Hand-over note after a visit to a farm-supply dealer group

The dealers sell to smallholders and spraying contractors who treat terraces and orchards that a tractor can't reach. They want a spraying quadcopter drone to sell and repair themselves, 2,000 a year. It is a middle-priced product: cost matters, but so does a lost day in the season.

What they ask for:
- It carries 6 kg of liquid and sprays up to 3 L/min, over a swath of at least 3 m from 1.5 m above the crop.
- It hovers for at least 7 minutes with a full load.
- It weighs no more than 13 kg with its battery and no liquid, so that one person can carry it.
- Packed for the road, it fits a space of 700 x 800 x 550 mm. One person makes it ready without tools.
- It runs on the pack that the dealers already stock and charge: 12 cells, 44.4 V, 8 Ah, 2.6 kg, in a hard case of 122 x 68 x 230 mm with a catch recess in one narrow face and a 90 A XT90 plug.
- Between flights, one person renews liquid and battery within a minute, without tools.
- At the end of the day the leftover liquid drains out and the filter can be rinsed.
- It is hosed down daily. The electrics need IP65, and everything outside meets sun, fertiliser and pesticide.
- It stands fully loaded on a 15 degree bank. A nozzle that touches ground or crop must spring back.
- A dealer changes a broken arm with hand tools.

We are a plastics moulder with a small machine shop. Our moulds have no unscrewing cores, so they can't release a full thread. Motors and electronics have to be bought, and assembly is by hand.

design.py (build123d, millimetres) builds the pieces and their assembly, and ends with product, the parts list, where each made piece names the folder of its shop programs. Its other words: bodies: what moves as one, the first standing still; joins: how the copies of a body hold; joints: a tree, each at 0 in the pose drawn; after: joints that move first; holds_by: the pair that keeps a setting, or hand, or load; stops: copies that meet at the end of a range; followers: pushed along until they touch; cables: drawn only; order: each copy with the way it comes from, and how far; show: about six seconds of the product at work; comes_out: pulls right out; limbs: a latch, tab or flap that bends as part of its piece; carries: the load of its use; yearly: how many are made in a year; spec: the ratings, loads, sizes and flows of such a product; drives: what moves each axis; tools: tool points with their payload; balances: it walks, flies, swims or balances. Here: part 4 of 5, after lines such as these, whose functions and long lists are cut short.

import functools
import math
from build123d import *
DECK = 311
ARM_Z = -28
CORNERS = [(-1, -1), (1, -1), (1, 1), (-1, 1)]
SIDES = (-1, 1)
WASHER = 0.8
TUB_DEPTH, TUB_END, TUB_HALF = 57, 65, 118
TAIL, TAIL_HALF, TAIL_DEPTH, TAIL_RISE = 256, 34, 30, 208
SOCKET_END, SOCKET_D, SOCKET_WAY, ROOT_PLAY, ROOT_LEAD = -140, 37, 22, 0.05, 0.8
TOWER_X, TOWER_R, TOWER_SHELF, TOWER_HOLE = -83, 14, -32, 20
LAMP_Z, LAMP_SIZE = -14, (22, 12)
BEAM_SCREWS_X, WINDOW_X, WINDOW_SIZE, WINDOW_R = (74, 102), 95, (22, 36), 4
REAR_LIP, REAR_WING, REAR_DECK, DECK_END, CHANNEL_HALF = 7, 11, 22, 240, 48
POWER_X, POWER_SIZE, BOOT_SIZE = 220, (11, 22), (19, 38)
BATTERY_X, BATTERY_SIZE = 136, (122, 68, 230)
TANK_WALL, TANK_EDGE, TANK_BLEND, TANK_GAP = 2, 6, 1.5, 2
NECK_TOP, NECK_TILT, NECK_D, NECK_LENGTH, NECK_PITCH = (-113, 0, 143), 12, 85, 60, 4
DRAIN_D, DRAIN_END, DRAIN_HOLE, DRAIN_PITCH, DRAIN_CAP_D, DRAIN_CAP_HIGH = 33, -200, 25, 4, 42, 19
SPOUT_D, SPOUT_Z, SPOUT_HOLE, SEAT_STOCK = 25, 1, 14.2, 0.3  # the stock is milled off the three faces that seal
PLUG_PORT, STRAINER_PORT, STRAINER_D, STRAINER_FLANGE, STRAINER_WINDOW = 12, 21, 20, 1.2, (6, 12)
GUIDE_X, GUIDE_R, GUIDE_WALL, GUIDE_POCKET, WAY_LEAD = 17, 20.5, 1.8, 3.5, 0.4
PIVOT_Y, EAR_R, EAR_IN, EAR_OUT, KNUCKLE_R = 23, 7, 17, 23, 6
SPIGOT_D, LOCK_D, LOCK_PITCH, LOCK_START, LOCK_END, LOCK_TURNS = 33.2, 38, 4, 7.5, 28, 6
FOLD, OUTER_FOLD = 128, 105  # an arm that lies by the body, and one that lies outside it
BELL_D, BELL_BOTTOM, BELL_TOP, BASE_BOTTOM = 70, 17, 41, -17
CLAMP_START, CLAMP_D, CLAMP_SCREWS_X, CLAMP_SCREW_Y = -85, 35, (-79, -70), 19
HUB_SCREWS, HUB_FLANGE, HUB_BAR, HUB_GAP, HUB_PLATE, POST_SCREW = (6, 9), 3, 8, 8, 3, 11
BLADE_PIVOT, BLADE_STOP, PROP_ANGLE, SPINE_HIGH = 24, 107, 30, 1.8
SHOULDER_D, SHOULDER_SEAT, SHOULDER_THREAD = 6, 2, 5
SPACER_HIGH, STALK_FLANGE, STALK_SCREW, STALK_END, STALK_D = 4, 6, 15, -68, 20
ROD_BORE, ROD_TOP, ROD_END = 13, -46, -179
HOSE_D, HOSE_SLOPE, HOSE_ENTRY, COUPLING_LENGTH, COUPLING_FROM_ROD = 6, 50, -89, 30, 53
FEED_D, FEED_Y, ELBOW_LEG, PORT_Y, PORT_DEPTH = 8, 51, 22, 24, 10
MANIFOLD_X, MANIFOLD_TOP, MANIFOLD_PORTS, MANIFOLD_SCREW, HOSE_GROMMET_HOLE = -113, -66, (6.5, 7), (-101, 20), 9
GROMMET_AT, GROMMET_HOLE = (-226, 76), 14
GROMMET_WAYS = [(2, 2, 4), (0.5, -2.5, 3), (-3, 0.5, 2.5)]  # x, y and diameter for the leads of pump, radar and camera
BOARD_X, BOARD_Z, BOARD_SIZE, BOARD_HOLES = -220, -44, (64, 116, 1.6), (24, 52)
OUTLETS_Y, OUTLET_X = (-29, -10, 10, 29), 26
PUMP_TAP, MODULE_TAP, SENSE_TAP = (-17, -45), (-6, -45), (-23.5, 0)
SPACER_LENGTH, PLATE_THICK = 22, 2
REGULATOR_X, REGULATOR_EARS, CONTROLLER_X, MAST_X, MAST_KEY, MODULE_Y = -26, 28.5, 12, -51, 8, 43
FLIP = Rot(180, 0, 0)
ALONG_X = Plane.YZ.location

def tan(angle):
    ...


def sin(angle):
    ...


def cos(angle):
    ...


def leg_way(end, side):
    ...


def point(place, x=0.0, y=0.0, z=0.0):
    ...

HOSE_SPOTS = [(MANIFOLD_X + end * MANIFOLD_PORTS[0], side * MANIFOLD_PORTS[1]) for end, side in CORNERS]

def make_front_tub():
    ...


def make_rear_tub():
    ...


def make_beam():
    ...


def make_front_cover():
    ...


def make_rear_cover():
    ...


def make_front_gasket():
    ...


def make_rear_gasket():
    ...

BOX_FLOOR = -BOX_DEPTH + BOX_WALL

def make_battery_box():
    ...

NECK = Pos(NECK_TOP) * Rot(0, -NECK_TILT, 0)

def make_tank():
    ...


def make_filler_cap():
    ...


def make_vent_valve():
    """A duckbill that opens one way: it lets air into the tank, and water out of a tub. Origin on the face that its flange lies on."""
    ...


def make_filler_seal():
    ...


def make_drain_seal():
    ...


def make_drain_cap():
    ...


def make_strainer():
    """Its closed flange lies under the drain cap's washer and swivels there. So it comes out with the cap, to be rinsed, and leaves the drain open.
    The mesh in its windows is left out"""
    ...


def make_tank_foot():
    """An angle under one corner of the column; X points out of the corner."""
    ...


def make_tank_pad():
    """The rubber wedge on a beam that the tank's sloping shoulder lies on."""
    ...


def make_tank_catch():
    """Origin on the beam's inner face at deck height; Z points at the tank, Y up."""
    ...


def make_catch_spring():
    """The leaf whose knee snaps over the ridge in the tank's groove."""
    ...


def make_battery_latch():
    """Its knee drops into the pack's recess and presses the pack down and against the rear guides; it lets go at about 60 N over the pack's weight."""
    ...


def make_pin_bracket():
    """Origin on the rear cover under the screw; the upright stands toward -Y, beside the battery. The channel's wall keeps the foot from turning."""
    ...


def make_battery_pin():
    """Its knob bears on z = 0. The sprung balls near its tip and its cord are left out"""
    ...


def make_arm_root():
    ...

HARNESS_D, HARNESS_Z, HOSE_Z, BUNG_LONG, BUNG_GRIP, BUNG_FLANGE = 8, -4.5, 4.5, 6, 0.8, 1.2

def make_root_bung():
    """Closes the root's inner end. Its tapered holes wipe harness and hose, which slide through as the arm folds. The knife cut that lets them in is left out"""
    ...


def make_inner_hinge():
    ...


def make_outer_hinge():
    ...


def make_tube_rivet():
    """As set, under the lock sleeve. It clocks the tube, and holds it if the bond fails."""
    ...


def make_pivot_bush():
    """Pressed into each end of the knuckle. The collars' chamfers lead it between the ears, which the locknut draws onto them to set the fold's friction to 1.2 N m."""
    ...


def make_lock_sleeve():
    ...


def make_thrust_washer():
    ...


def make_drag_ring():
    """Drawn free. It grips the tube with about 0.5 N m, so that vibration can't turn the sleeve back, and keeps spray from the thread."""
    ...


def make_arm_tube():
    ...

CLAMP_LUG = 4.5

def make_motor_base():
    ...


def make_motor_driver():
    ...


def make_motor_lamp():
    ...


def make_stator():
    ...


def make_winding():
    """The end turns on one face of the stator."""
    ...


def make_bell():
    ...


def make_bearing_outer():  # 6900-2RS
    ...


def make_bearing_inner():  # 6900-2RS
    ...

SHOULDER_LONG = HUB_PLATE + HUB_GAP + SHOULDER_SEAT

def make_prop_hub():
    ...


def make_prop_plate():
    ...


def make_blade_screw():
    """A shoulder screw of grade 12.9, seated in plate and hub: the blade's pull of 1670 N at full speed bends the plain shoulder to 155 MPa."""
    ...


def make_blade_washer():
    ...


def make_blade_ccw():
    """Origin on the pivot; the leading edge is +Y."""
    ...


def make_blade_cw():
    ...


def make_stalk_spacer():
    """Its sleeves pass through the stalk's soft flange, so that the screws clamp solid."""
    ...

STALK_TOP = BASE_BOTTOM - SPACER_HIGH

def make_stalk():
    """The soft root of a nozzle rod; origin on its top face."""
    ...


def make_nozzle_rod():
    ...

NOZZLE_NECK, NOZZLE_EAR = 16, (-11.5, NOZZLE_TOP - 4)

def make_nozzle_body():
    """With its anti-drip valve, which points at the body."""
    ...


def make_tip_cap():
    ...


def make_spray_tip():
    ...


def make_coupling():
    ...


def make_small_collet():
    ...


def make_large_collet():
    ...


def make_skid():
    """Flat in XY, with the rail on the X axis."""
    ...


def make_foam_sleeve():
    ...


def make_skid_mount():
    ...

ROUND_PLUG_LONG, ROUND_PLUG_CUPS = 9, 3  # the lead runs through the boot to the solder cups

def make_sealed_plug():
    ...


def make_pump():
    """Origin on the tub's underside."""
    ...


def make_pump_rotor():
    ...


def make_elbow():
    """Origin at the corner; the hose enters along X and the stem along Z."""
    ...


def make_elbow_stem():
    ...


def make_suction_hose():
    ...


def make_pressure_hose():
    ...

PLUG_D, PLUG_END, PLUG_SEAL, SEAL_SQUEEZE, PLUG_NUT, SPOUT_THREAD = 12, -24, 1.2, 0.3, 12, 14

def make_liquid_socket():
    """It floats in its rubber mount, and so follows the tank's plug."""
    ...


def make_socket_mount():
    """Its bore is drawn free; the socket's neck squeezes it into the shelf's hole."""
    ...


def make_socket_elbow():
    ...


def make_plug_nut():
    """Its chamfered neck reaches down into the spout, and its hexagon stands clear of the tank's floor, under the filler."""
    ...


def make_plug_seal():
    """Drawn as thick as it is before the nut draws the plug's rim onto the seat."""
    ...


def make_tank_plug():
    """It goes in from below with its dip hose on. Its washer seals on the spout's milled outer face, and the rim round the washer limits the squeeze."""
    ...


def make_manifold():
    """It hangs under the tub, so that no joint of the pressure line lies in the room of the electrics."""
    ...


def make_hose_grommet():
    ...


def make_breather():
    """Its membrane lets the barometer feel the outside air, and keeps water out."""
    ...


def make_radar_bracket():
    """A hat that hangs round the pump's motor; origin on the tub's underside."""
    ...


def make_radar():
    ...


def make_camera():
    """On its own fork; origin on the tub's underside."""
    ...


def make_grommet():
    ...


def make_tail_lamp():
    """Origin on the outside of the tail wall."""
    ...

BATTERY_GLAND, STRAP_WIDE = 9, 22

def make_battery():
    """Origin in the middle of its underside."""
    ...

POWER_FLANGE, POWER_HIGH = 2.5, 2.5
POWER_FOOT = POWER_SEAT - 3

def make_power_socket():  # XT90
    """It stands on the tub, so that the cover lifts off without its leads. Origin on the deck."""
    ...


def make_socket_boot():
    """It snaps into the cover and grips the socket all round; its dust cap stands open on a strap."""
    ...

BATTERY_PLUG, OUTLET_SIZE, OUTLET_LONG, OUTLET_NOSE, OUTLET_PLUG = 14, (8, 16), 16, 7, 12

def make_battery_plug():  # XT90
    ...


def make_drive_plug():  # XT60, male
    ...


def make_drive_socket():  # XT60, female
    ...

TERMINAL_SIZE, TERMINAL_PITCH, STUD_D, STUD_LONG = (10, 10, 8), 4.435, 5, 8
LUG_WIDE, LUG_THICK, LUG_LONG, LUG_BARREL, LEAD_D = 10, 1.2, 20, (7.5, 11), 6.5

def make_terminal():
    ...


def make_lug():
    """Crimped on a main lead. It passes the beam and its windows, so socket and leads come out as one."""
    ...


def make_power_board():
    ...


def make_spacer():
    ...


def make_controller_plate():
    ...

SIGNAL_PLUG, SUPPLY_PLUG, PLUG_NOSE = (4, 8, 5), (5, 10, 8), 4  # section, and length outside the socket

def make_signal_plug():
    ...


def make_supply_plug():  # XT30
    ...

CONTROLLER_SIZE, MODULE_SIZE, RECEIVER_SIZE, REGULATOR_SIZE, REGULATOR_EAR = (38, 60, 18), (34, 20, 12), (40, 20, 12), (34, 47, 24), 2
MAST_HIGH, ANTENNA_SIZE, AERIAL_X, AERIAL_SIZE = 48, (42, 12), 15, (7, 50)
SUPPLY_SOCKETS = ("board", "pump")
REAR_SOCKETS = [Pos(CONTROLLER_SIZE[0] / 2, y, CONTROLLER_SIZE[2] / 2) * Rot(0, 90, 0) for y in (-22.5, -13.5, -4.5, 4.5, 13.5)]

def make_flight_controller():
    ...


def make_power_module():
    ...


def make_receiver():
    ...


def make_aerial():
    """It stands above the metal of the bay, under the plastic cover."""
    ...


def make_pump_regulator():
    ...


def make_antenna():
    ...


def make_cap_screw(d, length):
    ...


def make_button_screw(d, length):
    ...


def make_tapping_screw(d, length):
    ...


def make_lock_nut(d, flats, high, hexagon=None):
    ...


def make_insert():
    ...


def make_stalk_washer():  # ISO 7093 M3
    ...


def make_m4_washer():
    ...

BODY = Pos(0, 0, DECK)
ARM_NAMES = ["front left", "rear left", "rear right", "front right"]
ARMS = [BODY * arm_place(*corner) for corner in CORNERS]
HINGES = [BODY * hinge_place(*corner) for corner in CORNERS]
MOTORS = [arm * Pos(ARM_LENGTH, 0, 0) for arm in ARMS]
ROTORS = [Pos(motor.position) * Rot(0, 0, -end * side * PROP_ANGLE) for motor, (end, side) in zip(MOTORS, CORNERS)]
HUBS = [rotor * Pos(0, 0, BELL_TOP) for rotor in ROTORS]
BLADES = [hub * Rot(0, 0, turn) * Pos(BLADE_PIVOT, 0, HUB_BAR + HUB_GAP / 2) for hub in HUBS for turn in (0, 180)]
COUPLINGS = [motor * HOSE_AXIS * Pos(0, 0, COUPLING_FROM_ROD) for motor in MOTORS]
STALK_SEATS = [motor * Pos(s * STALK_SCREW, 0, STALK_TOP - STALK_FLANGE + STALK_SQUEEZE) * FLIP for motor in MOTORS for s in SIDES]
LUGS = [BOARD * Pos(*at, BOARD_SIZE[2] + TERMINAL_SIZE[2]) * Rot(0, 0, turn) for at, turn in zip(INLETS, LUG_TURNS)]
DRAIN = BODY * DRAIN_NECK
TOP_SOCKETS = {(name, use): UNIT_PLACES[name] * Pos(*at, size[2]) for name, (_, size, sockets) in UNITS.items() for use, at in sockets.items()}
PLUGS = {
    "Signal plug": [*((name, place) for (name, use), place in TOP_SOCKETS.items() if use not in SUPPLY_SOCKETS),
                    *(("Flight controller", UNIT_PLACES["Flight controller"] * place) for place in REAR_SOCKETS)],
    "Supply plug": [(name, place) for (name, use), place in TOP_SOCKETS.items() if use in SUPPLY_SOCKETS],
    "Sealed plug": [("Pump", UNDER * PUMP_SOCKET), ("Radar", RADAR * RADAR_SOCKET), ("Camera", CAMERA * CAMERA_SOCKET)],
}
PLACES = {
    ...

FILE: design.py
    "Hub screw": [hub * Pos(end * HUB_SCREWS[0], side * HUB_SCREWS[1], HUB_FLANGE) for hub in HUBS for end, side in CORNERS],
    "Prop plate": [hub * Pos(0, 0, HUB_BAR + HUB_GAP) for hub in HUBS],
    "Post screw": [hub * Pos(s * POST_SCREW, 0, HUB_BAR + HUB_GAP + HUB_PLATE) for hub in HUBS for s in SIDES],
    "Blade screw": [blade * Pos(0, 0, HUB_GAP / 2 + HUB_PLATE) for blade in BLADES],
    "Lower washer": [blade * Pos(0, 0, -HUB_GAP / 2) for blade in BLADES],
    "Upper washer": [blade * Pos(0, 0, HUB_GAP / 2 - WASHER) for blade in BLADES],
    "Blade CW": BLADES[0:2] + BLADES[4:6],
    "Blade CCW": BLADES[2:4] + BLADES[6:8],
    "Stalk spacer": [motor * Pos(0, 0, BASE_BOTTOM) for motor in MOTORS],
    "Stalk": [motor * Pos(0, 0, STALK_TOP) for motor in MOTORS],
    "Stalk washer": STALK_SEATS,
    "Stalk screw": [seat * Pos(0, 0, WASHER) for seat in STALK_SEATS],
    "Nozzle screw": [motor * Pos(NOZZLE_EAR[0], 4.5, NOZZLE_EAR[1]) * Rot(-90, 0, 0) for motor in MOTORS],
    "Coupling": COUPLINGS,
    "Coupling collet": [coupling * turn * Pos(0, 0, COUPLING_LENGTH / 2 - 2.5) for coupling in COUPLINGS for turn in (Location(), FLIP)],
}


def copies(name, piece):
    return [place * piece for place in PLACES[name]]


if __name__ == "__main__":
    assembly = Compound(children=[
        *copies("Front tub", make_front_tub()),  # Front tub
        *copies("Rear tub", make_rear_tub()),  # Rear tub
        *copies("Front cover", make_front_cover()),  # Front cover
        *copies("Rear cover", make_rear_cover()),  # Rear cover
        *copies("Front gasket", make_front_gasket()),  # Front gasket
        *copies("Rear gasket", make_rear_gasket()),  # Rear gasket
        *copies("Tank", make_tank()),  # Tank
        *copies("Beam", make_beam()),  # Beam
        *copies("Beam screw", make_button_screw(3, 8)),  # Beam screw
        *copies("Tank catch", make_tank_catch()),  # Tank catch
        *copies("Catch spring", make_catch_spring()),  # Catch spring
        *copies("Catch screw", make_button_screw(3, 8)),  # Catch screw
        *copies("Tank pad", make_tank_pad()),  # Tank pad
        *copies("Front insert", make_insert()),  # Front insert
        *copies("Rear insert", make_insert()),  # Rear insert
        *copies("Board insert", make_insert()),  # Board insert
        *copies("Mount insert", make_insert()),  # Mount insert
        *copies("Nose screw", make_cap_screw(3, 8)),  # Nose screw
        *copies("Shelf screw", make_button_screw(3, 12)),  # Shelf screw
        *copies("Wing screw", make_cap_screw(3, 16)),  # Wing screw
        *copies("Deck screw", make_button_screw(3, 30)),  # Deck screw
        *copies("Battery box", make_battery_box()),  # Battery box
        *copies("Box screw", make_tapping_screw(2.9, 9.5)),  # Box screw

        *copies("Battery latch", make_battery_latch()),  # Battery latch
        *copies("Latch screw", make_button_screw(3, 8)),  # Latch screw
        *copies("Latch nut", make_lock_nut(3, 5.5, 4)),  # Latch nut
        *copies("Battery", make_battery()),  # Battery
        *copies("Battery plug", make_battery_plug()),  # Battery plug
        *copies("Pin bracket", make_pin_bracket()),  # Pin bracket
        *copies("Battery pin", make_battery_pin()),  # Battery pin
        *copies("Power socket", make_power_socket()),  # Power socket
        *copies("Socket boot", make_socket_boot()),  # Socket boot
        *copies("Socket screw", make_button_screw(3, 8)),  # Socket screw
        *copies("Tail lamp", make_tail_lamp()),  # Tail lamp
        *copies("Filler cap", make_filler_cap()),  # Filler cap
        *copies("Filler seal", make_filler_seal()),  # Filler seal
        *copies("Vent valve", make_vent_valve()),  # Vent valve
        *copies("Drain cap", make_drain_cap()),  # Drain cap
        *copies("Drain seal", make_drain_seal()),  # Drain seal
        *copies("Strainer", make_strainer()),  # Strainer
        *copies("Tank foot", make_tank_foot()),  # Tank foot
        *copies("Tank plug", make_tank_plug()),  # Tank plug
        *copies("Liquid socket", make_liquid_socket()),  # Liquid socket
        *copies("Plug nut", make_plug_nut()),  # Plug nut
        *copies("Plug seal", make_plug_seal()),  # Plug seal
        *copies("Socket mount", make_socket_mount()),  # Socket mount
        *copies("Socket elbow", make_socket_elbow()),  # Socket elbow
        *copies("Manifold", make_manifold()),  # Manifold
        *copies("Manifold screw", make_tapping_screw(2.9, 9.5)),  # Manifold screw
        *copies("Hose grommet", make_hose_grommet()),  # Hose grommet
        *copies("Breather", make_breather()),  # Breather
        *copies("Drain valve", make_vent_valve()),  # Drain valve
        *copies("Pump", make_pump()),  # Pump
        *copies("Pump rotor", make_pump_rotor()),  # Pump rotor
        *copies("Pump screw", make_tapping_screw(3.9, 13)),  # Pump screw
        *copies("Elbow", make_elbow()),  # Elbow
        *copies("Elbow stem", make_elbow_stem()),  # Elbow stem
        *copies("Elbow collet", make_large_collet()),  # Elbow collet
        *copies("Suction hose", make_suction_hose()),  # Suction hose
        *copies("Pressure hose", make_pressure_hose()),  # Pressure hose
        *copies("Radar bracket", make_radar_bracket()),  # Radar bracket
        *copies("Bracket screw", make_tapping_screw(2.9, 9.5)),  # Bracket screw
        *copies("Radar", make_radar()),  # Radar
        *copies("Radar screw", make_tapping_screw(2.9, 13)),  # Radar screw
        *copies("Camera", make_camera()),  # Camera
        *copies("Camera screw", make_tapping_screw(2.9, 9.5)),  # Camera screw
        *copies("Grommet", make_grommet()),  # Grommet
        *copies("Power board", make_power_board()),  # Power board
        *copies("Terminal", make_terminal()),  # Terminal
        *copies("Lug", make_lug()),  # Lug
        *copies("Terminal nut", make_lock_nut(5, 8, 6.2, 4.7)),  # Terminal nut
        *copies("Drive socket", make_drive_socket()),  # Drive socket
        *copies("Drive plug", make_drive_plug()),  # Drive plug
        *copies("Spacer", make_spacer()),  # Spacer
        *copies("Controller plate", make_controller_plate()),  # Controller plate
        *copies("Plate screw", make_button_screw(3, 8)),  # Plate screw
        *copies("Flight controller", make_flight_controller()),  # Flight controller
        *copies("Power module", make_power_module()),  # Power module
        *copies("Receiver", make_receiver()),  # Receiver
        *copies("Aerial", make_aerial()),  # Aerial
        *copies("Signal plug", make_signal_plug()),  # Signal plug
        *copies("Supply plug", make_supply_plug()),  # Supply plug
        *copies("Sealed plug", make_sealed_plug()),  # Sealed plug
        *copies("Pump regulator", make_pump_regulator()),  # Pump regulator
        *copies("Regulator screw", make_button_screw(3, 10)),  # Regulator screw
        *copies("Regulator nut", make_lock_nut(3, 5.5, 4)),  # Regulator nut
        *copies("Antenna", make_antenna()),  # Antenna
        *copies("Antenna screw", make_button_screw(3, 8)),  # Antenna screw
        *copies("Skid", make_skid()),  # Skid
        *copies("Foam sleeve", make_foam_sleeve()),  # Foam sleeve
        *copies("Skid mount", make_skid_mount()),  # Skid mount
        *copies("Mount screw", make_cap_screw(3, 8)),  # Mount screw
        *copies("Leg screw", make_cap_screw(3, 30)),  # Leg screw
        *copies("Leg nut", make_lock_nut(3, 5.5, 4)),  # Leg nut
        *copies("Arm root", make_arm_root()),  # Arm root
        *copies("Root bung", make_root_bung()),  # Root bung
        *copies("Arm tube", make_arm_tube()),  # Arm tube
        *copies("Inner hinge", make_inner_hinge()),  # Inner hinge
        *copies("Outer hinge", make_outer_hinge()),  # Outer hinge
        *copies("Root screw", make_cap_screw(3, 10)),  # Root screw
        *copies("Hinge screw", make_button_screw(3, 8)),  # Hinge screw
        *copies("Pivot bush", make_pivot_bush()),  # Pivot bush
        *copies("Tube rivet", make_tube_rivet()),  # Tube rivet
        *copies("Head washer", make_m4_washer()),  # Head washer
        *copies("Pivot bolt", make_cap_screw(4, 55)),  # Pivot bolt
        *copies("Nut washer", make_m4_washer()),  # Nut washer
        *copies("Pivot nut", make_lock_nut(4, 7, 5)),  # Pivot nut
        *copies("Lock sleeve", make_lock_sleeve()),  # Lock sleeve
        *copies("Thrust washer", make_thrust_washer()),  # Thrust washer
        *copies("Drag ring", make_drag_ring()),  # Drag ring
        *copies("Motor base", make_motor_base()),  # Motor base
        *copies("Nozzle rod", make_nozzle_rod()),  # Nozzle rod
        *copies("Nozzle body", make_nozzle_body()),  # Nozzle body
        *copies("Tip cap", make_tip_cap()),  # Tip cap
        *copies("Spray tip", make_spray_tip()),  # Spray tip
        *copies("Motor driver", make_motor_driver()),  # Motor driver
        *copies("Motor lamp", make_motor_lamp()),  # Motor lamp
        *copies("Stator", make_stator()),  # Stator
        *copies("Winding", make_winding()),  # Winding
        *copies("Bearing outer", make_bearing_outer()),  # Bearing outer
        *copies("Bearing inner", make_bearing_inner()),  # Bearing inner
        *copies("Bell", make_bell()),  # Bell
        *copies("Clamp screw", make_cap_screw(3, 10)),  # Clamp screw
        *copies("Prop hub", make_prop_hub()),  # Prop hub
        *copies("Hub screw", make_cap_screw(3, 8)),  # Hub screw
        *copies("Prop plate", make_prop_plate()),  # Prop plate
        *copies("Post screw", make_button_screw(3, 8)),  # Post screw
        *copies("Blade screw", make_blade_screw()),  # Blade screw
        *copies("Lower washer", make_blade_washer()),  # Lower washer
        *copies("Upper washer", make_blade_washer()),  # Upper washer
        *copies("Blade CW", make_blade_cw()),  # Blade CW
        *copies("Blade CCW", make_blade_ccw()),  # Blade CCW
        *copies("Stalk spacer", make_stalk_spacer()),  # Stalk spacer
        *copies("Stalk", make_stalk()),  # Stalk
        *copies("Stalk washer", make_stalk_washer()),  # Stalk washer
        *copies("Stalk screw", make_cap_screw(3, 16)),  # Stalk screw
        *copies("Nozzle screw", make_cap_screw(3, 12)),  # Nozzle screw
        *copies("Coupling", make_coupling()),  # Coupling
        *copies("Coupling collet", make_small_collet()),  # Coupling collet
    ])


def named(*pieces):
    return [f"{piece}-{k + 1}" for piece in pieces for k in range(len(PLACES[piece]))]


def share(k, *pieces, of=4):
    """The copies that belong to the k-th arm, or to the k-th of so many like groups."""
    return [copy for piece in pieces for each in [len(PLACES[piece]) // of] for copy in named(piece)[k * each:(k + 1) * each]]


def way(place, x=0, y=0, z=1):
    return [round(v, 6) for v in Vector(point(place, x, y, z)) - place.position]


def place_of(copy):
    piece, _, number = copy.rpartition("-")
    return PLACES[piece][int(number) - 1]


def put(names, direction=(0, 0, 1), travel=60):
    return [{"put": list(names), "from": list(direction), "travel": travel}]


def drive_in(names, travel=20, sense=1):
    """Screws, nuts and inserts go in along their own axes, those that point one way in one step."""
    ways = {}
    for name in names:
        ways.setdefault(tuple(way(place_of(name), z=sense)), []).append(name)
    return [step for direction, batch in ways.items() for step in put(batch, direction, travel)]


def screw_on(name, steps, place, pitch, *travels):
    """A group that is screwed along its first travel, and slid along the next."""
    return [{"group": name, "steps": steps}, {"put": [f"@{name}"], "path": [way(place, z=far) for far in travels], "lead": pitch, "at": point(place)}]


def aside(name, steps, direction, travel):
    return [{"group": name, "steps": steps}, *put([f"@{name}"], direction, travel)]


BLADE_NAMES = [*named("Blade CW")[:2], *named("Blade CCW")[:2], *named("Blade CW")[2:], *named("Blade CCW")[2:]]
MOTOR_FIXED = ("Motor base", "Motor driver", "Motor lamp", "Stator", "Winding", "Bearing outer")
MOTOR_TURNING = ("Bell", "Bearing inner")
PROP_FIXED = ("Prop hub", "Prop plate", "Post screw", "Blade screw", "Lower washer", "Upper washer")
NOZZLE = ("Nozzle body", "Tip cap", "Spray tip")
REAR_PLUGS = [plug for plug in named("Signal plug") if way(place_of(plug))[0] > 0.5]
DOWNWARD = (0, 0, -1)


def arm_steps(k):
    out, back = way(ARMS[k], 1, 0, 0), way(ARMS[k], -1, 0, 0)
    outer = put(share(k, "Outer hinge")) + drive_in(share(k, "Pivot bush"), 40) + put(share(k, "Arm tube"), out) + drive_in(share(k, "Tube rivet"))
    sleeve = put(share(k, "Lock sleeve")) + put(share(k, "Drag ring"), out, 10)
    stalk = put(share(k, "Stalk")) + put(share(k, "Nozzle rod"), DOWNWARD, 30)
    steps = (put(share(k, "Inner hinge")) + put(share(k, "Arm root"), back) + drive_in(share(k, "Hinge screw")) + put(share(k, "Root bung"), back, 10) + aside(f"{ARM_NAMES[k]} tube", outer, out, 50)
             + drive_in(share(k, "Pivot bolt", "Head washer"), 60) + drive_in(share(k, "Pivot nut", "Nut washer"))
             + put(share(k, "Thrust washer"), out, 220) + screw_on(f"{ARM_NAMES[k]} sleeve", sleeve, HINGES[k] * ALONG_X, LOCK_PITCH, LOCK_TURNS * LOCK_PITCH, 240)
             + put(share(k, *MOTOR_FIXED, *MOTOR_TURNING), out) + drive_in(share(k, "Clamp screw")) + put(share(k, "Stalk spacer"), DOWNWARD, 20)
             + aside(f"{ARM_NAMES[k]} stalk", stalk, DOWNWARD, 20) + drive_in(share(k, "Stalk screw", "Stalk washer")) + put(share(k, *NOZZLE), DOWNWARD, 30) + drive_in(share(k, "Nozzle screw")))
    return aside(f"{ARM_NAMES[k]} arm", steps, out, 70) + drive_in(share(k, "Root screw"), 30) + put(share(k, "Coupling", "Coupling collet"), way(ARMS[k], 0, 1, 0), 30)


def skid_steps(k):
    corners = [n for n, (end, side) in enumerate(CORNERS) if side == SIDES[k]]
    steps = put(share(k, "Skid", of=2)) + [{"put": [foam], "along": f"Skid-{k + 1}"} for foam in share(k, "Foam sleeve", of=2)]
    for n in corners:
        steps += put(share(n, "Skid mount"), list(-leg_way(*CORNERS[n])), 50) + drive_in(share(n, "Leg screw"), 40) + drive_in(share(n, "Leg nut"))
    return aside(f"skid {k + 1}", steps, DOWNWARD, 40) + drive_in([screw for n in corners for screw in share(n, "Mount screw")], 12)


def feed_steps(k, hose):
    elbow = lambda n: share(n, "Elbow", "Elbow stem", "Elbow collet")
    return aside(hose.lower(), put(named(hose)) + put(elbow(2 * k), (-1, 0, 0), 30) + put(elbow(2 * k + 1), (1, 0, 0), 30), (0, SIDES[k], 0), 20)


def cap_steps(name, neck, pitch, *inside):
    steps = put(named(f"{name} cap")) + [step for piece in (*inside, f"{name} seal") for step in put(named(piece), way(neck, z=-1), 40)]
    return screw_on(name.lower(), steps, neck, pitch, 20, 20)


ORDER = (
    put(named("Front tub")) + drive_in(named("Front insert", "Board insert") + share(0, "Mount insert") + share(3, "Mount insert"))
    + [step for k in (0, 1) for step in aside(f"beam {k + 1}", put(share(k, "Beam", of=2)) + drive_in(share(k, "Tank catch", of=2)) + drive_in(share(k, "Catch spring", of=2))
                                                + drive_in(share(k, "Catch screw", of=2)) + put(share(k, "Tank pad", of=2), travel=20), (1, 0, 0), 60)]
    + aside("tail", put(named("Rear tub")) + drive_in(named("Rear insert") + share(1, "Mount insert") + share(2, "Mount insert")) + put(named("Tail lamp"), (1, 0, 0), 20)
            + put(named("Battery latch"), (1, 0, 0), 30) + drive_in(named("Latch screw")) + drive_in(named("Latch nut")), (1, 0, 0), 60)
    + drive_in(named("Beam screw")) + put(named("Grommet", "Hose grommet", "Breather"), DOWNWARD, 10) + put(named("Drain valve"), travel=12)
    + put(named("Liquid socket", "Socket mount"), travel=80) + put(named("Socket elbow"), DOWNWARD, 20) + put(named("Manifold"), DOWNWARD, 20) + drive_in(named("Manifold screw"))
    + put(named("Power socket"), travel=20) + drive_in(named("Socket screw"))
    + aside("board", put(named("Power board")) + put(named("Drive socket", "Terminal"), travel=10), (0, 0, 1), 100) + drive_in(named("Spacer"))
    + put(named("Lug"), travel=20) + drive_in(named("Terminal nut"))
    + [step for k in range(4) for step in arm_steps(k)] + put(named("Drive plug"), (1, 0, 0), 12)
    + aside("avionics", put(named("Controller plate")) + put(named("Pump regulator")) + drive_in(named("Regulator screw")) + drive_in(named("Regulator nut"))
            + put(named("Flight controller", "Power module", "Receiver", "Aerial")) + put(named("Antenna")) + drive_in(named("Antenna screw")), (0, 0, 1), 80)
    + drive_in(named("Plate screw")) + put(named("Battery box"), DOWNWARD, 20) + drive_in(named("Box screw"))
    + put(named("Pump", "Pump rotor"), DOWNWARD) + drive_in(named("Pump screw")) + put(named("Camera"), DOWNWARD) + drive_in(named("Camera screw"))
    + put(named("Radar bracket"), DOWNWARD, 90) + drive_in(named("Bracket screw")) + put(named("Radar"), DOWNWARD, 20) + drive_in(named("Radar screw"))
    + [{"put": REAR_PLUGS, "path": [[10, 0, 0], [0, 0, 80]]}] + drive_in([plug for plug in named(*PLUGS) if plug not in REAR_PLUGS], 100)
    + feed_steps(0, "Suction hose") + feed_steps(1, "Pressure hose") + skid_steps(0) + skid_steps(1)
    + put(named("Front gasket", "Rear gasket")) + put(named("Front cover")) + drive_in(named("Nose screw", "Shelf screw"))
    + aside("rear lid", put(named("Rear cover")) + put(named("Socket boot"), travel=10), (0, 0, 1), 40) + put(named("Pin bracket")) + drive_in(named("Wing screw", "Deck screw"), 30)
    + [step for k in range(4) for step in put(share(k, *PROP_FIXED) + BLADE_NAMES[2 * k:2 * k + 2], travel=20)] + drive_in(named("Hub screw"))
    + aside("tank", put(named("Tank")) + put(named("Tank foot"), DOWNWARD, 20) + put(named("Tank plug", "Plug seal"), DOWNWARD, 30) + [{"put": named("Plug nut"), "path": [[0, 0, 60], [-27, 0, 0], [0, 0, 120]]}]
            + cap_steps("Drain", DRAIN, DRAIN_PITCH, "Strainer") + cap_steps("Filler", BODY * NECK, NECK_PITCH) + drive_in(named("Vent valve")), (0, 0, 1), 230)
    + put(named("Battery"), travel=240) + put(named("Battery plug"), travel=20) + put(named("Battery pin"), (0, -1, 0), 100))


def bends(body, corners, radius):
    """The points of a cable that runs from corner to corner and rounds each one."""
    corners = [Vector(c) for c in corners]
    through = [(corners[0], corners[1] - corners[0])]
    for a, b, c in zip(corners, corners[1:], corners[2:]):
        before, after = (b - a).normalized(), (c - b).normalized()
        turn = before.get_angle(after)
        reach = radius * tan(turn / 2)
        middle = b + (after - before).normalized() * radius * (1 / cos(turn / 2) - 1) if turn > 1e-3 else b
        through += [(b - before * reach, before), (middle, before + after), (b + after * reach, after)]
    through.append((corners[-1], corners[-1] - corners[-2]))
    kept = [p for p, q in zip(through, [None, *through]) if q is None or (p[0] - q[0]).length > 1.5]
    return [[body, list(at), list(along.normalized())] for at, along in kept[:-1] + through[-1:]]


def bend_radius(d):
    return 3 * d + 0.5


def cable(d, finish, *runs):
    return {"d": d, "finish": finish, "through": [p for run in runs for p in run]}


def deck(corners, side=1):
    return [(x, side * y, z + DECK) for x, y, z in corners]


PACK_LEAD_D = 5.5
LEAD_Z, FLOOR_LEAD_Z, LAMP_LEAD_Z = -16.5, -42, -43
LANE_Y, CHANNEL_Y = 107.5, 45
BOARD_TOP = BOARD_Z + BOARD_SIZE[2]
SIGNAL_X, SIGNAL_Z = BOARD_X + CONTROLLER_X + CONTROLLER_SIZE[0] / 2 + SIGNAL_PLUG[2], BOARD_TOP + SPACER_LENGTH + PLATE_THICK + CONTROLLER_SIZE[2] / 2
PLUG_BACK = BOARD_X + OUTLET_X + OUTLET_LONG / 2 + OUTLET_PLUG


# Harness and hose are fast at the motor, and slide through tube, guides, root and bung, sleeved smooth and greased. The fold draws 36 mm of each
# from an upright loop under the cover, which holds 44. As the arm opens they push themselves back: bung and loop resist with about 8 N,
# and the 70 mm between the two guides would need about 40 N to bow out
LOOP_RISE, LOOP_LEG = 22, {HARNESS_D: -166.5, HOSE_D: -159.5}  # the straight in each leg; where the outer leg stands on the arm's axis
LOOP_LEAN = {(-1, HARNESS_D): (-4, 0.5), (-1, HOSE_D): (-2, 4), (1, HARNESS_D): (1, 0), (1, HOSE_D): (0, 2)}  # of that leg's top, clear of the cover and of each other
LINE_Y = PIVOT_Y - GUIDE_R - HARNESS_D / 2
TWIST = (70, 200, 6)  # half a turn in the tube brings the hose to the bottom: from, to, steps
DRIVE_OUTLETS_Y = [OUTLETS_Y[n] for n in (1, 0, 3, 2)]


def through_arm(k, d, finish, inside, lane, outside):
    """Inside ends at the foot of the loop's inner leg."""
    (end, side), radius, arm = CORNERS[k], bend_radius(d), f"{ARM_NAMES[k]} arm"
    foot, top = point(ARMS[k], LOOP_LEG[d], 0, lane), DECK + ARM_Z + lane + 2 * radius + LOOP_RISE
    lean = LOOP_LEAN[end, d]
    loop = [(*inside[-1][:2], top), (foot[0] + lean[0], foot[1] + side * lean[1], top), foot, point(ARMS[k], SOCKET_END + BUNG_LONG, 0, lane)]
    out, (start, stop, steps) = way(ARMS[k], 1, 0, 0), TWIST
    fold = [[body, point(ARMS[k], x, y * end * side, lane), out] for body, x, y in (("frame", -TWIST[0], 0), ("frame", -GUIDE_X, LINE_Y), (arm, GUIDE_X, LINE_Y))]
    turns = [ARMS[k] * Pos(start + (stop - start) * n / steps, 0, 0) * Rot(90 * (1 - cos(180 * n / steps)), 0, 0) for n in range(steps + 1)]
    twist = [[arm, point(place, z=lane), way(place, 1, -lane * math.pi ** 2 / 2 * sin(180 * n / steps) / (stop - start), 0)] for n, place in enumerate(turns)]
    return cable(d, finish, bends("frame", [*inside, *loop], radius), fold, twist[:-1], bends(arm, [twist[-1][1], *outside], radius))


def harness(k):
    (end, side), y, z = CORNERS[k], abs(DRIVE_OUTLETS_Y[k]), ARM_Z + HARNESS_Z
    start = (PLUG_BACK, y, BOARD_TOP + OUTLET_SIZE[0] / 2)
    if end < 0:
        inside = [start, (PLUG_BACK + bend_radius(HARNESS_D), y - 2, start[2])]
    else:
        inside = [start, (-165, y, start[2]), (-135, y, z), (-95, 60, z), (-95, LANE_Y, z), (91, LANE_Y, z), (90.5, 58, z)]
    return through_arm(k, HARNESS_D, "black braid", deck(inside, side), HARNESS_Z, [point(MOTORS[k], -17, 0, -HARNESS_Z)])


def arm_hose(k):
    """Two hoses that end in the coupling and carry it are drawn as one that runs through it"""
    (end, side), z = CORNERS[k], ARM_Z + HOSE_Z
    port = (HOSE_SPOTS[k][0], MANIFOLD_PORTS[1])
    inside = [(*port, MANIFOLD_TOP - PORT_DEPTH + 1), (*port, z)]
    inside += [(-181, 57, z)] if end < 0 else [(port[0], 35, z), (-95, 65, z), (-95, LANE_Y, z), (98, LANE_Y, z), (98, 66, z)]
    turn = point(MOTORS[k], (HOSE_ENTRY + HOSE_Z) / tan(HOSE_SLOPE), 0, -HOSE_Z)
    return through_arm(k, HOSE_D, "clear", deck(inside, side), HOSE_Z, [turn, point(MOTORS[k], 0, 0, HOSE_ENTRY), point(MOTORS[k], 0, 0, ROD_END - 9)])


def lead(d, finish, corners, side=1):
    return cable(d, finish, bends("frame", deck(corners, side), bend_radius(d)))


def main_lead(side, lug, finish):
    """One of the pair that runs side by side from the socket through the right beam, under harness and hose, to its lug on the board."""
    apart, high = side * (LEAD_D + 0.1) / 2, LUG_BARREL[0] / 2
    x, window, rear, front, lane = POWER_X + apart, WINDOW_X + apart, CHANNEL_Y + 1.3 + apart, 40 + apart, LANE_Y - 2.8 + apart
    low_run = [(135, rear), (window, rear), (window, lane), (-window, lane), (-window, front), (-135, front)]
    end = [Vector(point(lug, along, 0, high)) - Vector(0, 0, DECK) for along in (LUG_LONG + 4, LUG_LONG - 2)]
    return lead(LEAD_D, finish, [(POWER_X, side * POLE_Y, POWER_FOOT), (x, side * POLE_Y, LEAD_Z), (x, rear, LEAD_Z), (185, rear, LEAD_Z), *((*p, FLOOR_LEAD_Z) for p in low_run),
                                 (-165, front, end[0].Z), *map(tuple, end)])


def dip_hose():
    """Its bow lets the strainer's port come 60 mm out of the drain neck."""
    corners = [(TOWER_X, 0, PLUG_PORT), (TOWER_X, 0, 64), (20, 0, 64), (20, 0, -30), (0, 0, -120), (0, 0, DRAIN_END + STRAINER_PORT)]
    run = bends("tank", deck(corners), bend_radius(FEED_D))
    return cable(FEED_D, "clear", run[:-1], [["strainer", *run[-1][1:]]])


def pack_lead(side, finish):
    """It passes loosely through the gland, with its slack under the pack's end cap. The plug comes free after 9 mm: the straight above it slides back
    into the gland and the bend stays three diameters. Then it is lifted away with the pack."""
    radius, gland, plug = 3 * PACK_LEAD_D, BATTERY_X + BATTERY_SIZE[0] / 2 + 3, REAR_DECK + POWER_HIGH + BATTERY_PLUG
    run = bends("battery", deck([(gland, POLE_Y, GLAND_Z), (POWER_X, POLE_Y, GLAND_Z), (POWER_X, POLE_Y, plug)], side), radius)
    return cable(PACK_LEAD_D, finish, run[:-1], [["battery plug", *run[-1][1:]]])


def back_of(place, plug_long):
    x, y, z = point(place, 0, 0, plug_long)
    return x, y, z - DECK


def down_to(unit, use, high):
    """From that height down to the plug in the top of a unit."""
    end = back_of(TOP_SOCKETS[unit, use], (SUPPLY_PLUG if use in SUPPLY_SOCKETS else SIGNAL_PLUG)[2])
    return [(*end[:2], high), end]


def round_plate(tap, x, high):
    """From a tap on the board out round the plate's left edge."""
    at = (BOARD_X + tap[0], tap[1])
    return [(*at, BOARD_TOP), (*at, -31), (BOARD_X + x, -68, -31), (BOARD_X + x, -68, high)]


PUMP_WAY, RADAR_WAY, CAMERA_WAY = ((GROMMET_AT[0] + x, GROMMET_AT[1] + y) for x, y, d in GROMMET_WAYS)
PUMP_PLUG, RADAR_PLUG, CAMERA_PLUG = (back_of(place, ROUND_PLUG_CUPS) for unit, place in PLUGS["Sealed plug"])
POLES, POLE_Y = [(-1, "red rubber"), (1, "black rubber")], 5.5
GLAND_Z = BOX_FLOOR - TUB_DEPTH + BATTERY_SIZE[2] - BATTERY_GLAND
LAMP_SOCKET_Y, *MOTOR_SOCKETS_Y = (place.position.Y for place in REAR_SOCKETS)

# Rail 1: battery, 44.4 V (50.4 full), fused and protected in the pack -> 10 AWG leads -> XT90 -> two 8 AWG leads -> bolted lugs -> shunt on the power board -> drives.
#   The leads lie side by side from the socket to the board, so that their fields cancel at the compass.
#   Loaded hover takes 50 A, and one drive at its peak 52 A, which each outlet carries. The sense lead brings the shunt's current and the divided battery voltage
#   to the flight controller. It holds the sum to the plug's 90 A (a thrust of 1.45 x the take-off weight), returns at 43.2 V and lands at 42 V.
#   There is no stop button: the radio disarms the drivers, and the XT90 isolates everything.
#   Each rotor: its own 80 A field-oriented driver in the motor base, by an XT60 and a braided harness (2 x 14 AWG and a signal pair); no brake, no encoder.
#   The signal pair leaves the harness at the plug for outputs M1 to M4 of the flight controller; the motor lamp hangs on the driver.
# Rail 2: power board, fuse F1 -> pump regulator, 12 V 6 A -> pump, 45 W; the controller commands it and reads its empty-tank signal.
# Rail 3: power board, fuse F2 -> power module, 5 V 3 A and 12 V 2 A -> flight controller -> antenna, receiver with its two aerials, radar and tail lamp; receiver's fused port -> camera.
CABLES = [
    *(harness(k) for k in range(4)),
    *(arm_hose(k) for k in range(4)),
    *(main_lead(side, lug, finish) for (side, finish), lug in zip(POLES, LUGS)),
    *(pack_lead(*pole) for pole in POLES),
    *(lead(2.5, "white rubber", [(PLUG_BACK - 2, y, BOARD_TOP + OUTLET_SIZE[0]), (PLUG_BACK - 2, socket, SIGNAL_Z), (SIGNAL_X, socket, SIGNAL_Z)]) for y, socket in zip(OUTLETS_Y, MOTOR_SOCKETS_Y)),
    lead(3, "black rubber", [(TAIL - 9, 6, LAMP_Z), (239, 6, LAMP_Z), (208, 26, -36), *((*p, LAMP_LEAD_Z) for p in ((208, CHANNEL_Y + 1), (95, CHANNEL_Y + 1), (95, LANE_Y), (-95, LANE_Y), (-95, 48), (-170, 41))),
                             (-172, 42, SIGNAL_Z), (-172, -LAMP_SOCKET_Y, SIGNAL_Z), (SIGNAL_X, -LAMP_SOCKET_Y, SIGNAL_Z)], -1),
    lead(3, "red rubber", round_plate(MODULE_TAP, MODULE_TAP[0], 13) + down_to("Power module", "board", 13)),
    lead(3, "red rubber", round_plate(PUMP_TAP, PUMP_TAP[0], 25) + down_to("Pump regulator", "board", 25)),
    lead(2.5, "white rubber", round_plate(SENSE_TAP, SENSE_TAP[0] - 7.5, 32) + down_to("Flight controller", "sense", 32)),
    *(lead(2.5, "black rubber", down_to(unit, "controller", high)[::-1] + down_to("Flight controller", use, high))
      for unit, use, high in (("Power module", "supply", 15), ("Receiver", "receiver", 15), ("Pump regulator", "regulator", 21))),
    lead(2.5, "black rubber", [(BOARD_X + MAST_X + ANTENNA_SIZE[0] / 2, 0, 34), *down_to("Flight controller", "antenna", 34)]),
    lead(4, "black rubber", [*down_to("Pump regulator", "pump", 28)[::-1], (-246, 54, 28), (*PUMP_WAY, 28), (*PUMP_WAY, -74), (-190, 50, -72), (PUMP_PLUG[0], 46, PUMP_PLUG[2]), PUMP_PLUG]),
    lead(3, "black rubber", [*down_to("Flight controller", "radar", 22)[::-1], (-216, RADAR_WAY[1], 22), (-216, RADAR_WAY[1], -10), (*RADAR_WAY, -30), (*RADAR_WAY, -70), (-212, 32, -76), (-212, 24, -112),
                             (-212, *RADAR_PLUG[1:]), RADAR_PLUG]),
    lead(2.5, "black rubber", [*down_to("Receiver", "camera", 9)[::-1], (*CAMERA_WAY, 9), (*CAMERA_WAY, -68), (CAMERA_PLUG[0], 30, CAMERA_PLUG[2] - 16), (*CAMERA_PLUG[:2], CAMERA_PLUG[2] - 16), CAMERA_PLUG]),
    dip_hose(),
]

DRIVE_UNIT = "brushless motor 6215 180 KV 44 V 2000 W with 80 A FOC driver and lamp"
PROP_UNIT = "folding propeller 23 x 8.8 inch, assembled on its hub, in sets of two of each hand"
RADIO_UNIT = "radio and video receiver 12 V 3 W with two aerials and a camera port fused at 0.5 A"
PLUG_UNIT = "self-sealing bulkhead plug 12 mm with its sealing washer and 8 mm push-in port"
SOCKET_UNIT = "quick coupling socket 12 mm with O-ring and 8 mm push-in outlet, in a floating panel mount"
BOLT_UNIT, NUT_UNIT, STALK_SCREW_UNIT = "socket screw M4 x 55 with captive washer", "locknut M4 with captive washer", "socket screw M3 x 16 with captive wide washer"
NOZZLE_UNIT = "pressure nozzle with anti-drip valve and 110 degree fan tip"

PUMP_UNIT = "diaphragm pump 3 L/min at 3 bar with its motor 12 V 45 W"
ELBOW_UNIT = "push-in stem elbow 8 mm"
COUPLING_UNIT = "push-in coupling 6 mm"
NYLON, ORANGE, BLUE, GREEN, METAL = "#1e1f21 plastic", "#ff8419 plastic", "#1f2fe0 plastic", "#1fc52b plastic", "#26272a paint"
RATED_TORQUE, PEAK_TORQUE, ROTOR_RPM, PUMP_RPM = 1.25, 3, 6200, 3500  # 5 kg and 12 kg of thrust; loaded hover asks 1.1 N m
PEAK_THRUST = 118


def made(name, material, finish, **more):
    return {name: {"folder": name.lower().replace(" ", "_"), "material": material, "finish": finish, **more}}


def bought(name, what, finish, material, grams, **more):
    return {name: {"bought": what, "finish": finish, "material": material, "grams": grams, **more}}


def standard(what, *names):
    return {name: {"bought": what, "finish": "stainless steel"} if what[:3] in ("ISO", "TAP") else {"bought": what} for name in names}


def thread(d, pitch, start, end, male=False):
    return {"male": male, "d": d, "pitch": pitch, "from": list(start), "to": list(end)}


def m3(start, end):
    return thread(3, 0.5, start, end)


def on_z(d, pitch, start, end, male=False):
    return [thread(d, pitch, (0, 0, start), (0, 0, end), male)]


def limb(name, spring, sizes, swing):
    """The part of a leaf spring below its first bend."""
    wide, thick, top, _, runs, *_ = sizes
    return {"name": name, "of": spring, "box": [[-wide, top - 2 * sum(runs), -1], [wide, top - runs[0], 12]], "at": point(place_of(spring), 0, top - runs[0], thick / 2),
            "axis": way(place_of(spring), 1, 0, 0), "range": [0, swing]}


CATCH_NAMES = ("left catch", "right catch")
UNLOCKED = 360 * LOCK_TURNS
TUCK = {-1: 9, 1: 5}  # front and rear blades turn away from each other when all arms are folded
TANK_LIFT, BATTERY_LIFT = 320, 230


def arm_joints(k):
    name, hinge, tidy = ARM_NAMES[k], HINGES[k], folded_blades(k)
    blades = [{"name": f"{name} blade {n + 1}", "type": "hinge", "on": f"{name} rotor", "moves": f"{name} blade {n + 1}", "at": point(BLADES[2 * k + n]), "axis": [0, 0, 1],
               "range": [-BLADE_STOP, BLADE_STOP], "holds_by": [f"Upper washer-{2 * k + n + 1}", BLADE_NAMES[2 * k + n]]} for n in (0, 1)]
    return [{"name": f"{name} fold", "type": "hinge", "on": "frame", "moves": f"{name} arm", "at": point(hinge, 0, PIVOT_Y), "axis": way(hinge), "range": [0, FOLD],
             "after": {f"{name} lock": UNLOCKED, **tidy}, "holds_by": [share(k, "Pivot bush")[0], *share(k, "Inner hinge")]},
            {"name": f"{name} lock", "type": "screw", "on": f"{name} arm", "moves": f"{name} sleeve", "at": point(hinge), "axis": way(hinge, 1, 0, 0), "pitch": LOCK_PITCH,
             "range": [0, UNLOCKED], "holds_by": share(k, "Drag ring", "Arm tube"), "comes_out": True},  # off its thread it slides on the tube, which keeps it
            {"name": f"{name} rotor", "type": "hinge", "on": f"{name} arm", "moves": f"{name} rotor", "at": point(ROTORS[k]), "axis": [0, 0, -CORNERS[k][0] * CORNERS[k][1]]}, *blades]


def folded_blades(k, tuck=0):
    """The angles at which both blades of a rotor lie along their arm, or are tucked aside from there."""
    inward = Vector(way(ARMS[k], -1, 0, 0))
    return {f"{ARM_NAMES[k]} blade {n + 1}": round(Vector(way(BLADES[2 * k + n], 1, 0, 0)).get_signed_angle(inward, Vector(0, 0, 1))) + tuck for n in (0, 1)}


def pairs(first, second, how):
    a, b = named(first), named(second)
    return [[copy, b[k * len(b) // len(a)], how] for k, copy in enumerate(a)]


def all_arms(joint, value):
    return {f"{name} {joint}": value for name in ARM_NAMES}


product = {
    "name": "Six-litre spraying quadcopter",
    "yearly": 2000,
    "pieces": {
        **made("Front tub", "PA6-GF30", NYLON), **made("Rear tub", "PA6-GF30", NYLON), **made("Beam", "aluminium 6063-T6", METAL),
        **made("Front cover", "ASA", ORANGE), **made("Rear cover", "ASA", ORANGE),
        **made("Front gasket", "foam", "black foam"), **made("Rear gasket", "foam", "black foam"),  # closed-cell EPDM, as are the caps' seals
        **made("Battery box", "PA6-GF30", NYLON), **made("Battery latch", "stainless spring steel 301", "stainless steel", flexible=True),
        **made("Pin bracket", "stainless steel 304", "stainless steel"),
        **made("Tank", "HDPE", "#ececec plastic"),
        **made("Filler cap", "PP", "#2c2d30 plastic"), **made("Drain cap", "PP", "#c4c4c4 plastic"),
        **made("Filler seal", "foam", "black foam"), **made("Drain seal", "foam", "black foam"),
        **made("Tank foot", "HDPE", NYLON), **made("Tank catch", "PA6-GF30", NYLON), **made("Tank pad", "rubber EPDM", "black rubber"),
        **made("Catch spring", "stainless spring steel 301", "stainless steel", flexible=True),
        **made("Arm root", "aluminium 6063-T6", METAL), **made("Root bung", "rubber EPDM", "black rubber"),
        **made("Inner hinge", "PA6-GF30", NYLON), **made("Outer hinge", "PA6-GF30", NYLON),
        **made("Lock sleeve", "PA6-GF30", NYLON),
        **made("Pivot bush", "brass C360", "brass"),
        **made("Stalk spacer", "PA6-GF30", NYLON), **made("Stalk", "silicone", "black rubber"),
        **made("Skid", "aluminium 6061-T6", METAL), **made("Skid mount", "PA6-GF30", NYLON), **made("Foam sleeve", "foam", "black foam"),
        **made("Radar bracket", "PA6-GF30", NYLON), **made("Power board", "FR4", "green plastic"), **made("Controller plate", "phenolic laminate", NYLON),
        **bought("Arm tube", "carbon fibre tube 30 x 28, cut and drilled", "#2b2b2d plastic", "carbon fibre", 34),
        **bought("Nozzle rod", "carbon fibre tube 15 x 13, cut and drilled", "#2b2b2d plastic", "carbon fibre", 9),
        **bought("Motor base", DRIVE_UNIT, METAL, "aluminium", 205, threads=[
            *(m3((x, s * CLAMP_SCREW_Y, -0.6), (x, s * CLAMP_SCREW_Y, -CLAMP_LUG - 2)) for x in CLAMP_SCREWS_X for s in SIDES),
            *(m3((s * STALK_SCREW, 0, BASE_BOTTOM), (s * STALK_SCREW, 0, BASE_BOTTOM + 7)) for s in SIDES)]),
        **bought("Motor driver", DRIVE_UNIT, "green plastic", "FR4", 35), **bought("Motor lamp", DRIVE_UNIT, "#3dff4f plastic", "PC", 2),
        **bought("Stator", DRIVE_UNIT, "steel", "electrical steel", 170), **bought("Winding", DRIVE_UNIT, "copper", "copper", 25),
        **bought("Bearing outer", DRIVE_UNIT, "steel", "steel", 6), **bought("Bearing inner", DRIVE_UNIT, "steel", "steel", 3),
        **bought("Bell", DRIVE_UNIT, METAL, "aluminium", 125, threads=[m3((e * HUB_SCREWS[0], s * HUB_SCREWS[1], BELL_TOP), (e * HUB_SCREWS[0], s * HUB_SCREWS[1], BELL_TOP - 6)) for e, s in CORNERS]),
        **bought("Prop hub", PROP_UNIT, METAL, "aluminium", 19, threads=[
            *(m3((s * POST_SCREW, 0, HUB_BAR + HUB_GAP), (s * POST_SCREW, 0, HUB_BAR + HUB_GAP - 8)) for s in SIDES),
            *(thread(4, 0.7, (s * BLADE_PIVOT, 0, HUB_BAR - SHOULDER_SEAT), (s * BLADE_PIVOT, 0, HUB_BAR - SHOULDER_SEAT - SHOULDER_THREAD)) for s in SIDES)]),
        **bought("Prop plate", PROP_UNIT, METAL, "aluminium", 9),
        **bought("Post screw", PROP_UNIT, "stainless steel", "stainless steel 304", 0.6, threads=on_z(3, 0.5, 0, -8, True)),
        **bought("Blade screw", PROP_UNIT, "zinc steel", "alloy steel 42CrMo4", 4, threads=on_z(4, 0.7, -SHOULDER_LONG, -SHOULDER_LONG - SHOULDER_THREAD, True)),
        **bought("Lower washer", PROP_UNIT, "#ececec plastic", "PA6", 0.1), **bought("Upper washer", PROP_UNIT, "#ececec plastic", "PA6", 0.1),
        **bought("Blade CW", PROP_UNIT, "#303133 plastic", "carbon-filled nylon", 32), **bought("Blade CCW", PROP_UNIT, "#303133 plastic", "carbon-filled nylon", 32),
        **bought("Pivot bolt", BOLT_UNIT, "stainless steel", "stainless steel 304", 6, threads=on_z(4, 0.7, -35, -55, True)), **bought("Head washer", BOLT_UNIT, "stainless steel", "stainless steel 304", 0.3),
        **bought("Pivot nut", NUT_UNIT, "stainless steel", "stainless steel 304", 1, threads=on_z(4, 0.7, 0, 5)), **bought("Nut washer", NUT_UNIT, "stainless steel", "stainless steel 304", 0.3),
        **bought("Thrust washer", "flat ring DIN 7603 A 30 x 36 x 2, filled PTFE", "#55585c plastic", "PTFE", 1.3), **bought("Drag ring", "O-ring 30 x 2 EPDM 70", "black rubber", "rubber EPDM", 0.4),
        **bought("Tube rivet", "countersunk blind rivet 3.2 x 8", "stainless steel", "stainless steel 304", 0.5, set=True),
        **bought("Nozzle body", NOZZLE_UNIT, NYLON, "acetal (POM)", 28, threads=[m3((NOZZLE_EAR[0], -0.5, NOZZLE_EAR[1]), (NOZZLE_EAR[0], -7.5, NOZZLE_EAR[1]))]),
        **bought("Stalk screw", STALK_SCREW_UNIT, "stainless steel", "stainless steel 304", 1.2, threads=on_z(3, 0.5, 0, -16, True)), **bought("Stalk washer", STALK_SCREW_UNIT, "stainless steel", "stainless steel 304", 0.4),
        **bought("Tip cap", NOZZLE_UNIT, GREEN, "acetal (POM)", 8), **bought("Spray tip", NOZZLE_UNIT, GREEN, "acetal (POM)", 2),
        **bought("Coupling", COUPLING_UNIT, NYLON, "acetal (POM)", 4), **bought("Coupling collet", COUPLING_UNIT, BLUE, "acetal (POM)", 0.4),
        **bought("Elbow", ELBOW_UNIT, NYLON, "acetal (POM)", 6), **bought("Elbow stem", ELBOW_UNIT, "brass", "brass", 12), **bought("Elbow collet", ELBOW_UNIT, BLUE, "acetal (POM)", 0.5),
        **bought("Suction hose", "polyurethane hose 8 x 5", "clear", "TPU", 5), **bought("Pressure hose", "polyurethane hose 8 x 5, short", "clear", "TPU", 4),
        **bought("Pump", PUMP_UNIT, NYLON, "PA6", 270), **bought("Pump rotor", PUMP_UNIT, "steel", "steel", 160),
        **bought("Strainer", "flanged suction strainer 50 mesh with 8 mm push-in port", "#c4c4c4 plastic", "PP", 4),
        **bought("Vent valve", "duckbill vent valve for a 4 mm hole", "black rubber", "rubber EPDM", 0.2),
        **bought("Drain valve", "duckbill drain valve for a 4 mm hole", "black rubber", "rubber EPDM", 0.2),
        **bought("Breather", "snap-in membrane vent for a 14 mm hole", NYLON, "PA6", 1), **bought("Hose grommet", "grommet for a 6 mm hose in a 9 mm hole", "black rubber", "rubber EPDM", 0.3),
        **bought("Tank plug", PLUG_UNIT, NYLON, "acetal (POM)", 8, threads=on_z(SPOUT_THREAD, 1, SPOUT_Z, SPOUT_Z + TANK_WALL + PLUG_NUT + 1, True)), **bought("Plug seal", PLUG_UNIT, "black rubber", "rubber EPDM", 0.2),
        **bought("Plug nut", "long bulkhead nut M14 x 1", NYLON, "acetal (POM)", 2, threads=on_z(SPOUT_THREAD, 1, 0, PLUG_NUT)),
        **bought("Liquid socket", SOCKET_UNIT, NYLON, "acetal (POM)", 16), **bought("Socket mount", SOCKET_UNIT, "black rubber", "rubber EPDM", 3),
        **bought("Socket elbow", "push-in plug-in elbow 8 mm", NYLON, "acetal (POM)", 7),
        **bought("Manifold", "push-in manifold with two feet, 8 mm inlet and four 6 mm outlets", NYLON, "acetal (POM)", 19),
        **bought("Radar", "millimetre-wave height radar 12 V 2 W", NYLON, "PC", 110), **bought("Camera", "sealed FPV camera IP67 12 V 1 W on its fork", NYLON, "ABS", 25),
        **bought("Grommet", "split cable grommet for a 14 mm hole, three ways", "black rubber", "rubber EPDM", 1), **bought("Tail lamp", "status LED module 5 V 1 W", "#7dff8a plastic", "PC", 6),
        **bought("Battery", "lithium polymer battery pack 12S 44.4 V 8 Ah in a hard case, with fuse, protection board and thermistor", "#d6d6d8 plastic", "ABS", 2590),
        **bought("Battery plug", "XT90-S anti-spark plug 90 A", "#f0b010 plastic", "PA6", 10), **bought("Power socket", "XT90 flange socket 90 A", "#f0b010 plastic", "PA6", 13),
        **bought("Socket boot", "panel boot for XT90 with dust cap", "black rubber", "rubber EPDM", 5),
        **bought("Battery pin", "detent pin 6 x 84 with knob and cord", "stainless steel", "stainless steel 304", 26),
        **bought("Signal plug", "keyed signal plug", "#ececec plastic", "PA6", 0.3), **bought("Supply plug", "XT30 plug 15 A", "#f0b010 plastic", "PA6", 1.5), **bought("Sealed plug", "sealed round plug 8 mm IP67", NYLON, "PA6", 2),
        **bought("Drive socket", "XT60 board socket 60 A", "#f0b010 plastic", "PA6", 5), **bought("Drive plug", "XT60 plug 60 A", "#f0b010 plastic", "PA6", 4),
        **bought("Terminal", "high-current board terminal 10 x 10 with M5 stud", "tin", "brass", 8, threads=on_z(STUD_D, 0.8, TERMINAL_SIZE[2], TERMINAL_SIZE[2] + STUD_LONG, True)),
        **bought("Lug", "tinned cable lug 10 mm2 M5 with shrink sleeve", "tin", "copper", 4),
        **bought("Spacer", "hexagon spacer M3 x 22, male and female", "brass", "brass", 4, threads=[*on_z(3, 0.5, 0, -6, True), *on_z(3, 0.5, SPACER_LENGTH, SPACER_LENGTH - 8)]),
        **bought("Flight controller", "agricultural flight controller 5 V 3 W with inertial unit, barometer and inputs for battery voltage and current", "#8d9296 paint", "aluminium", 85),
        **bought("Power module", "power module 12-100 V to 5 V 3 A and 12 V 2 A", METAL, "aluminium", 30),
        **bought("Receiver", RADIO_UNIT, METAL, "aluminium", 22), **bought("Aerial", RADIO_UNIT, NYLON, "ABS", 3),
        **bought("Pump regulator", "pump regulator 15-60 V to 12 V 6 A 72 W", METAL, "aluminium", 72),
        **bought("Antenna", "satellite antenna with compass 5 V on its mast", "#55585c plastic", "ABS", 35, threads=on_z(3, 0.5, 0, 8)),
        **standard("ISO7380 M3x8", "Beam screw", "Catch screw", "Antenna screw", "Hinge screw", "Latch screw", "Socket screw", "Plate screw"),
        **standard("ISO4762 M3x8", "Nose screw", "Mount screw", "Hub screw"),
        **standard("ISO7380 M3x12", "Shelf screw"),
        **standard("ISO4762 M3x16", "Wing screw"),
        **standard("ISO7380 M3x30", "Deck screw"),
        **standard("TAPPING 2.9x9.5", "Box screw", "Manifold screw", "Bracket screw", "Camera screw"),
        **standard("TAPPING 3.9x13", "Pump screw"),
        **standard("TAPPING 2.9x13", "Radar screw"),
        **standard("ISO7380 M3x10", "Regulator screw"),
        **standard("ISO4762 M3x30", "Leg screw"),
        **standard("ISO4762 M3x10", "Root screw", "Clamp screw"),
        **standard("ISO4762 M3x12", "Nozzle screw"),
        **standard("ISO10511 M3", "Regulator nut", "Leg nut", "Latch nut"),
        **standard("ISO7040 M5", "Terminal nut"),
        **standard("INSERT M3x5.7", "Front insert", "Rear insert", "Board insert", "Mount insert"),
    },
    "bodies": {
        "frame": [],
        **{body: names for k, name in enumerate(ARM_NAMES) for body, names in {
            f"{name} arm": share(k, "Outer hinge", "Pivot bush", "Arm tube", "Tube rivet", "Thrust washer", *MOTOR_FIXED, "Clamp screw", "Stalk spacer", "Stalk", "Stalk washer", "Stalk screw", "Nozzle rod", *NOZZLE, "Nozzle screw", "Coupling", "Coupling collet"),
            f"{name} sleeve": share(k, "Lock sleeve", "Drag ring"),
            f"{name} rotor": share(k, *MOTOR_TURNING, *PROP_FIXED, "Hub screw"),
            f"{name} blade 1": [BLADE_NAMES[2 * k]], f"{name} blade 2": [BLADE_NAMES[2 * k + 1]]}.items()},
        "pump rotor": named("Pump rotor"),
        "tank": named("Tank", "Tank foot", "Tank plug", "Plug seal", "Plug nut"),
        "drain cap": named("Drain cap", "Drain seal"),
        "strainer": named("Strainer"),
        "filler cap": named("Filler cap", "Filler seal", "Vent valve"),
        "battery": named("Battery"),
        "battery plug": named("Battery plug"),
        "battery pin": named("Battery pin"),
    },
    # Screws in metal are set with medium threadlocker
    "joins": [
        # The inserts are knurled and set hot
        *pairs("Front insert", "Front tub", "press"), *pairs("Board insert", "Front tub", "press"), *pairs("Rear insert", "Rear tub", "press"),
        *([insert, "Front tub-1" if end < 0 else "Rear tub-1", "press"] for k, (end, side) in enumerate(CORNERS) for insert in share(k, "Mount insert")),
        *pairs("Drag ring", "Lock sleeve", "press"), *pairs("Pivot bush", "Outer hinge", "press"), *pairs("Arm tube", "Outer hinge", "glue"), *pairs("Motor base", "Arm tube", "clamp"), *pairs("Nozzle rod", "Stalk", "press"), *pairs("Nozzle body", "Nozzle rod", "clamp"),
        *pairs("Foam sleeve", "Skid", "press"), *pairs("Tank foot", "Tank", "weld"), *pairs("Filler seal", "Filler cap", "press"), *pairs("Drain seal", "Drain cap", "press"),
        *(join for piece in ("Grommet", "Hose grommet", "Breather", "Socket mount") for join in pairs(piece, "Front tub", "snap")), *pairs("Socket boot", "Rear cover", "snap"),
        *([valve, f"{tub} tub-1", "snap"] for valve, tub in zip(named("Drain valve"), ("Front", "Rear", "Rear"))),
        *pairs("Front gasket", "Front tub", "glue"), *pairs("Rear gasket", "Rear tub", "glue"),
        *pairs("Tail lamp", "Rear tub", "glue"), *pairs("Tank pad", "Beam", "glue"), *pairs("Root bung", "Arm root", "press"),
        *pairs("Terminal", "Power board", "solder"), *pairs("Drive socket", "Power board", "solder"), *pairs("Drive plug", "Drive socket", "press"),  # the plugs hold by their sprung contacts
        *([plug, f"{unit}-1", "press"] for name, sockets in PLUGS.items() for plug, (unit, place) in zip(named(name), sockets)),
        *(join for module in ("Flight controller", "Power module", "Receiver") for join in pairs(module, "Controller plate", "glue")),  # adhesive foam pads
        # Push-in ports grip with a toothed collet and seal with an O-ring
        *([f"Elbow stem-{k + 1}", f"{port}-1", "press"] for k, port in enumerate(("Pump", "Socket elbow", "Pump", "Manifold"))), *pairs("Socket elbow", "Liquid socket", "press"),
        *([f"Elbow-{k + 1}", "Suction hose-1" if k < 2 else "Pressure hose-1", "press"] for k in range(4)),
    ],
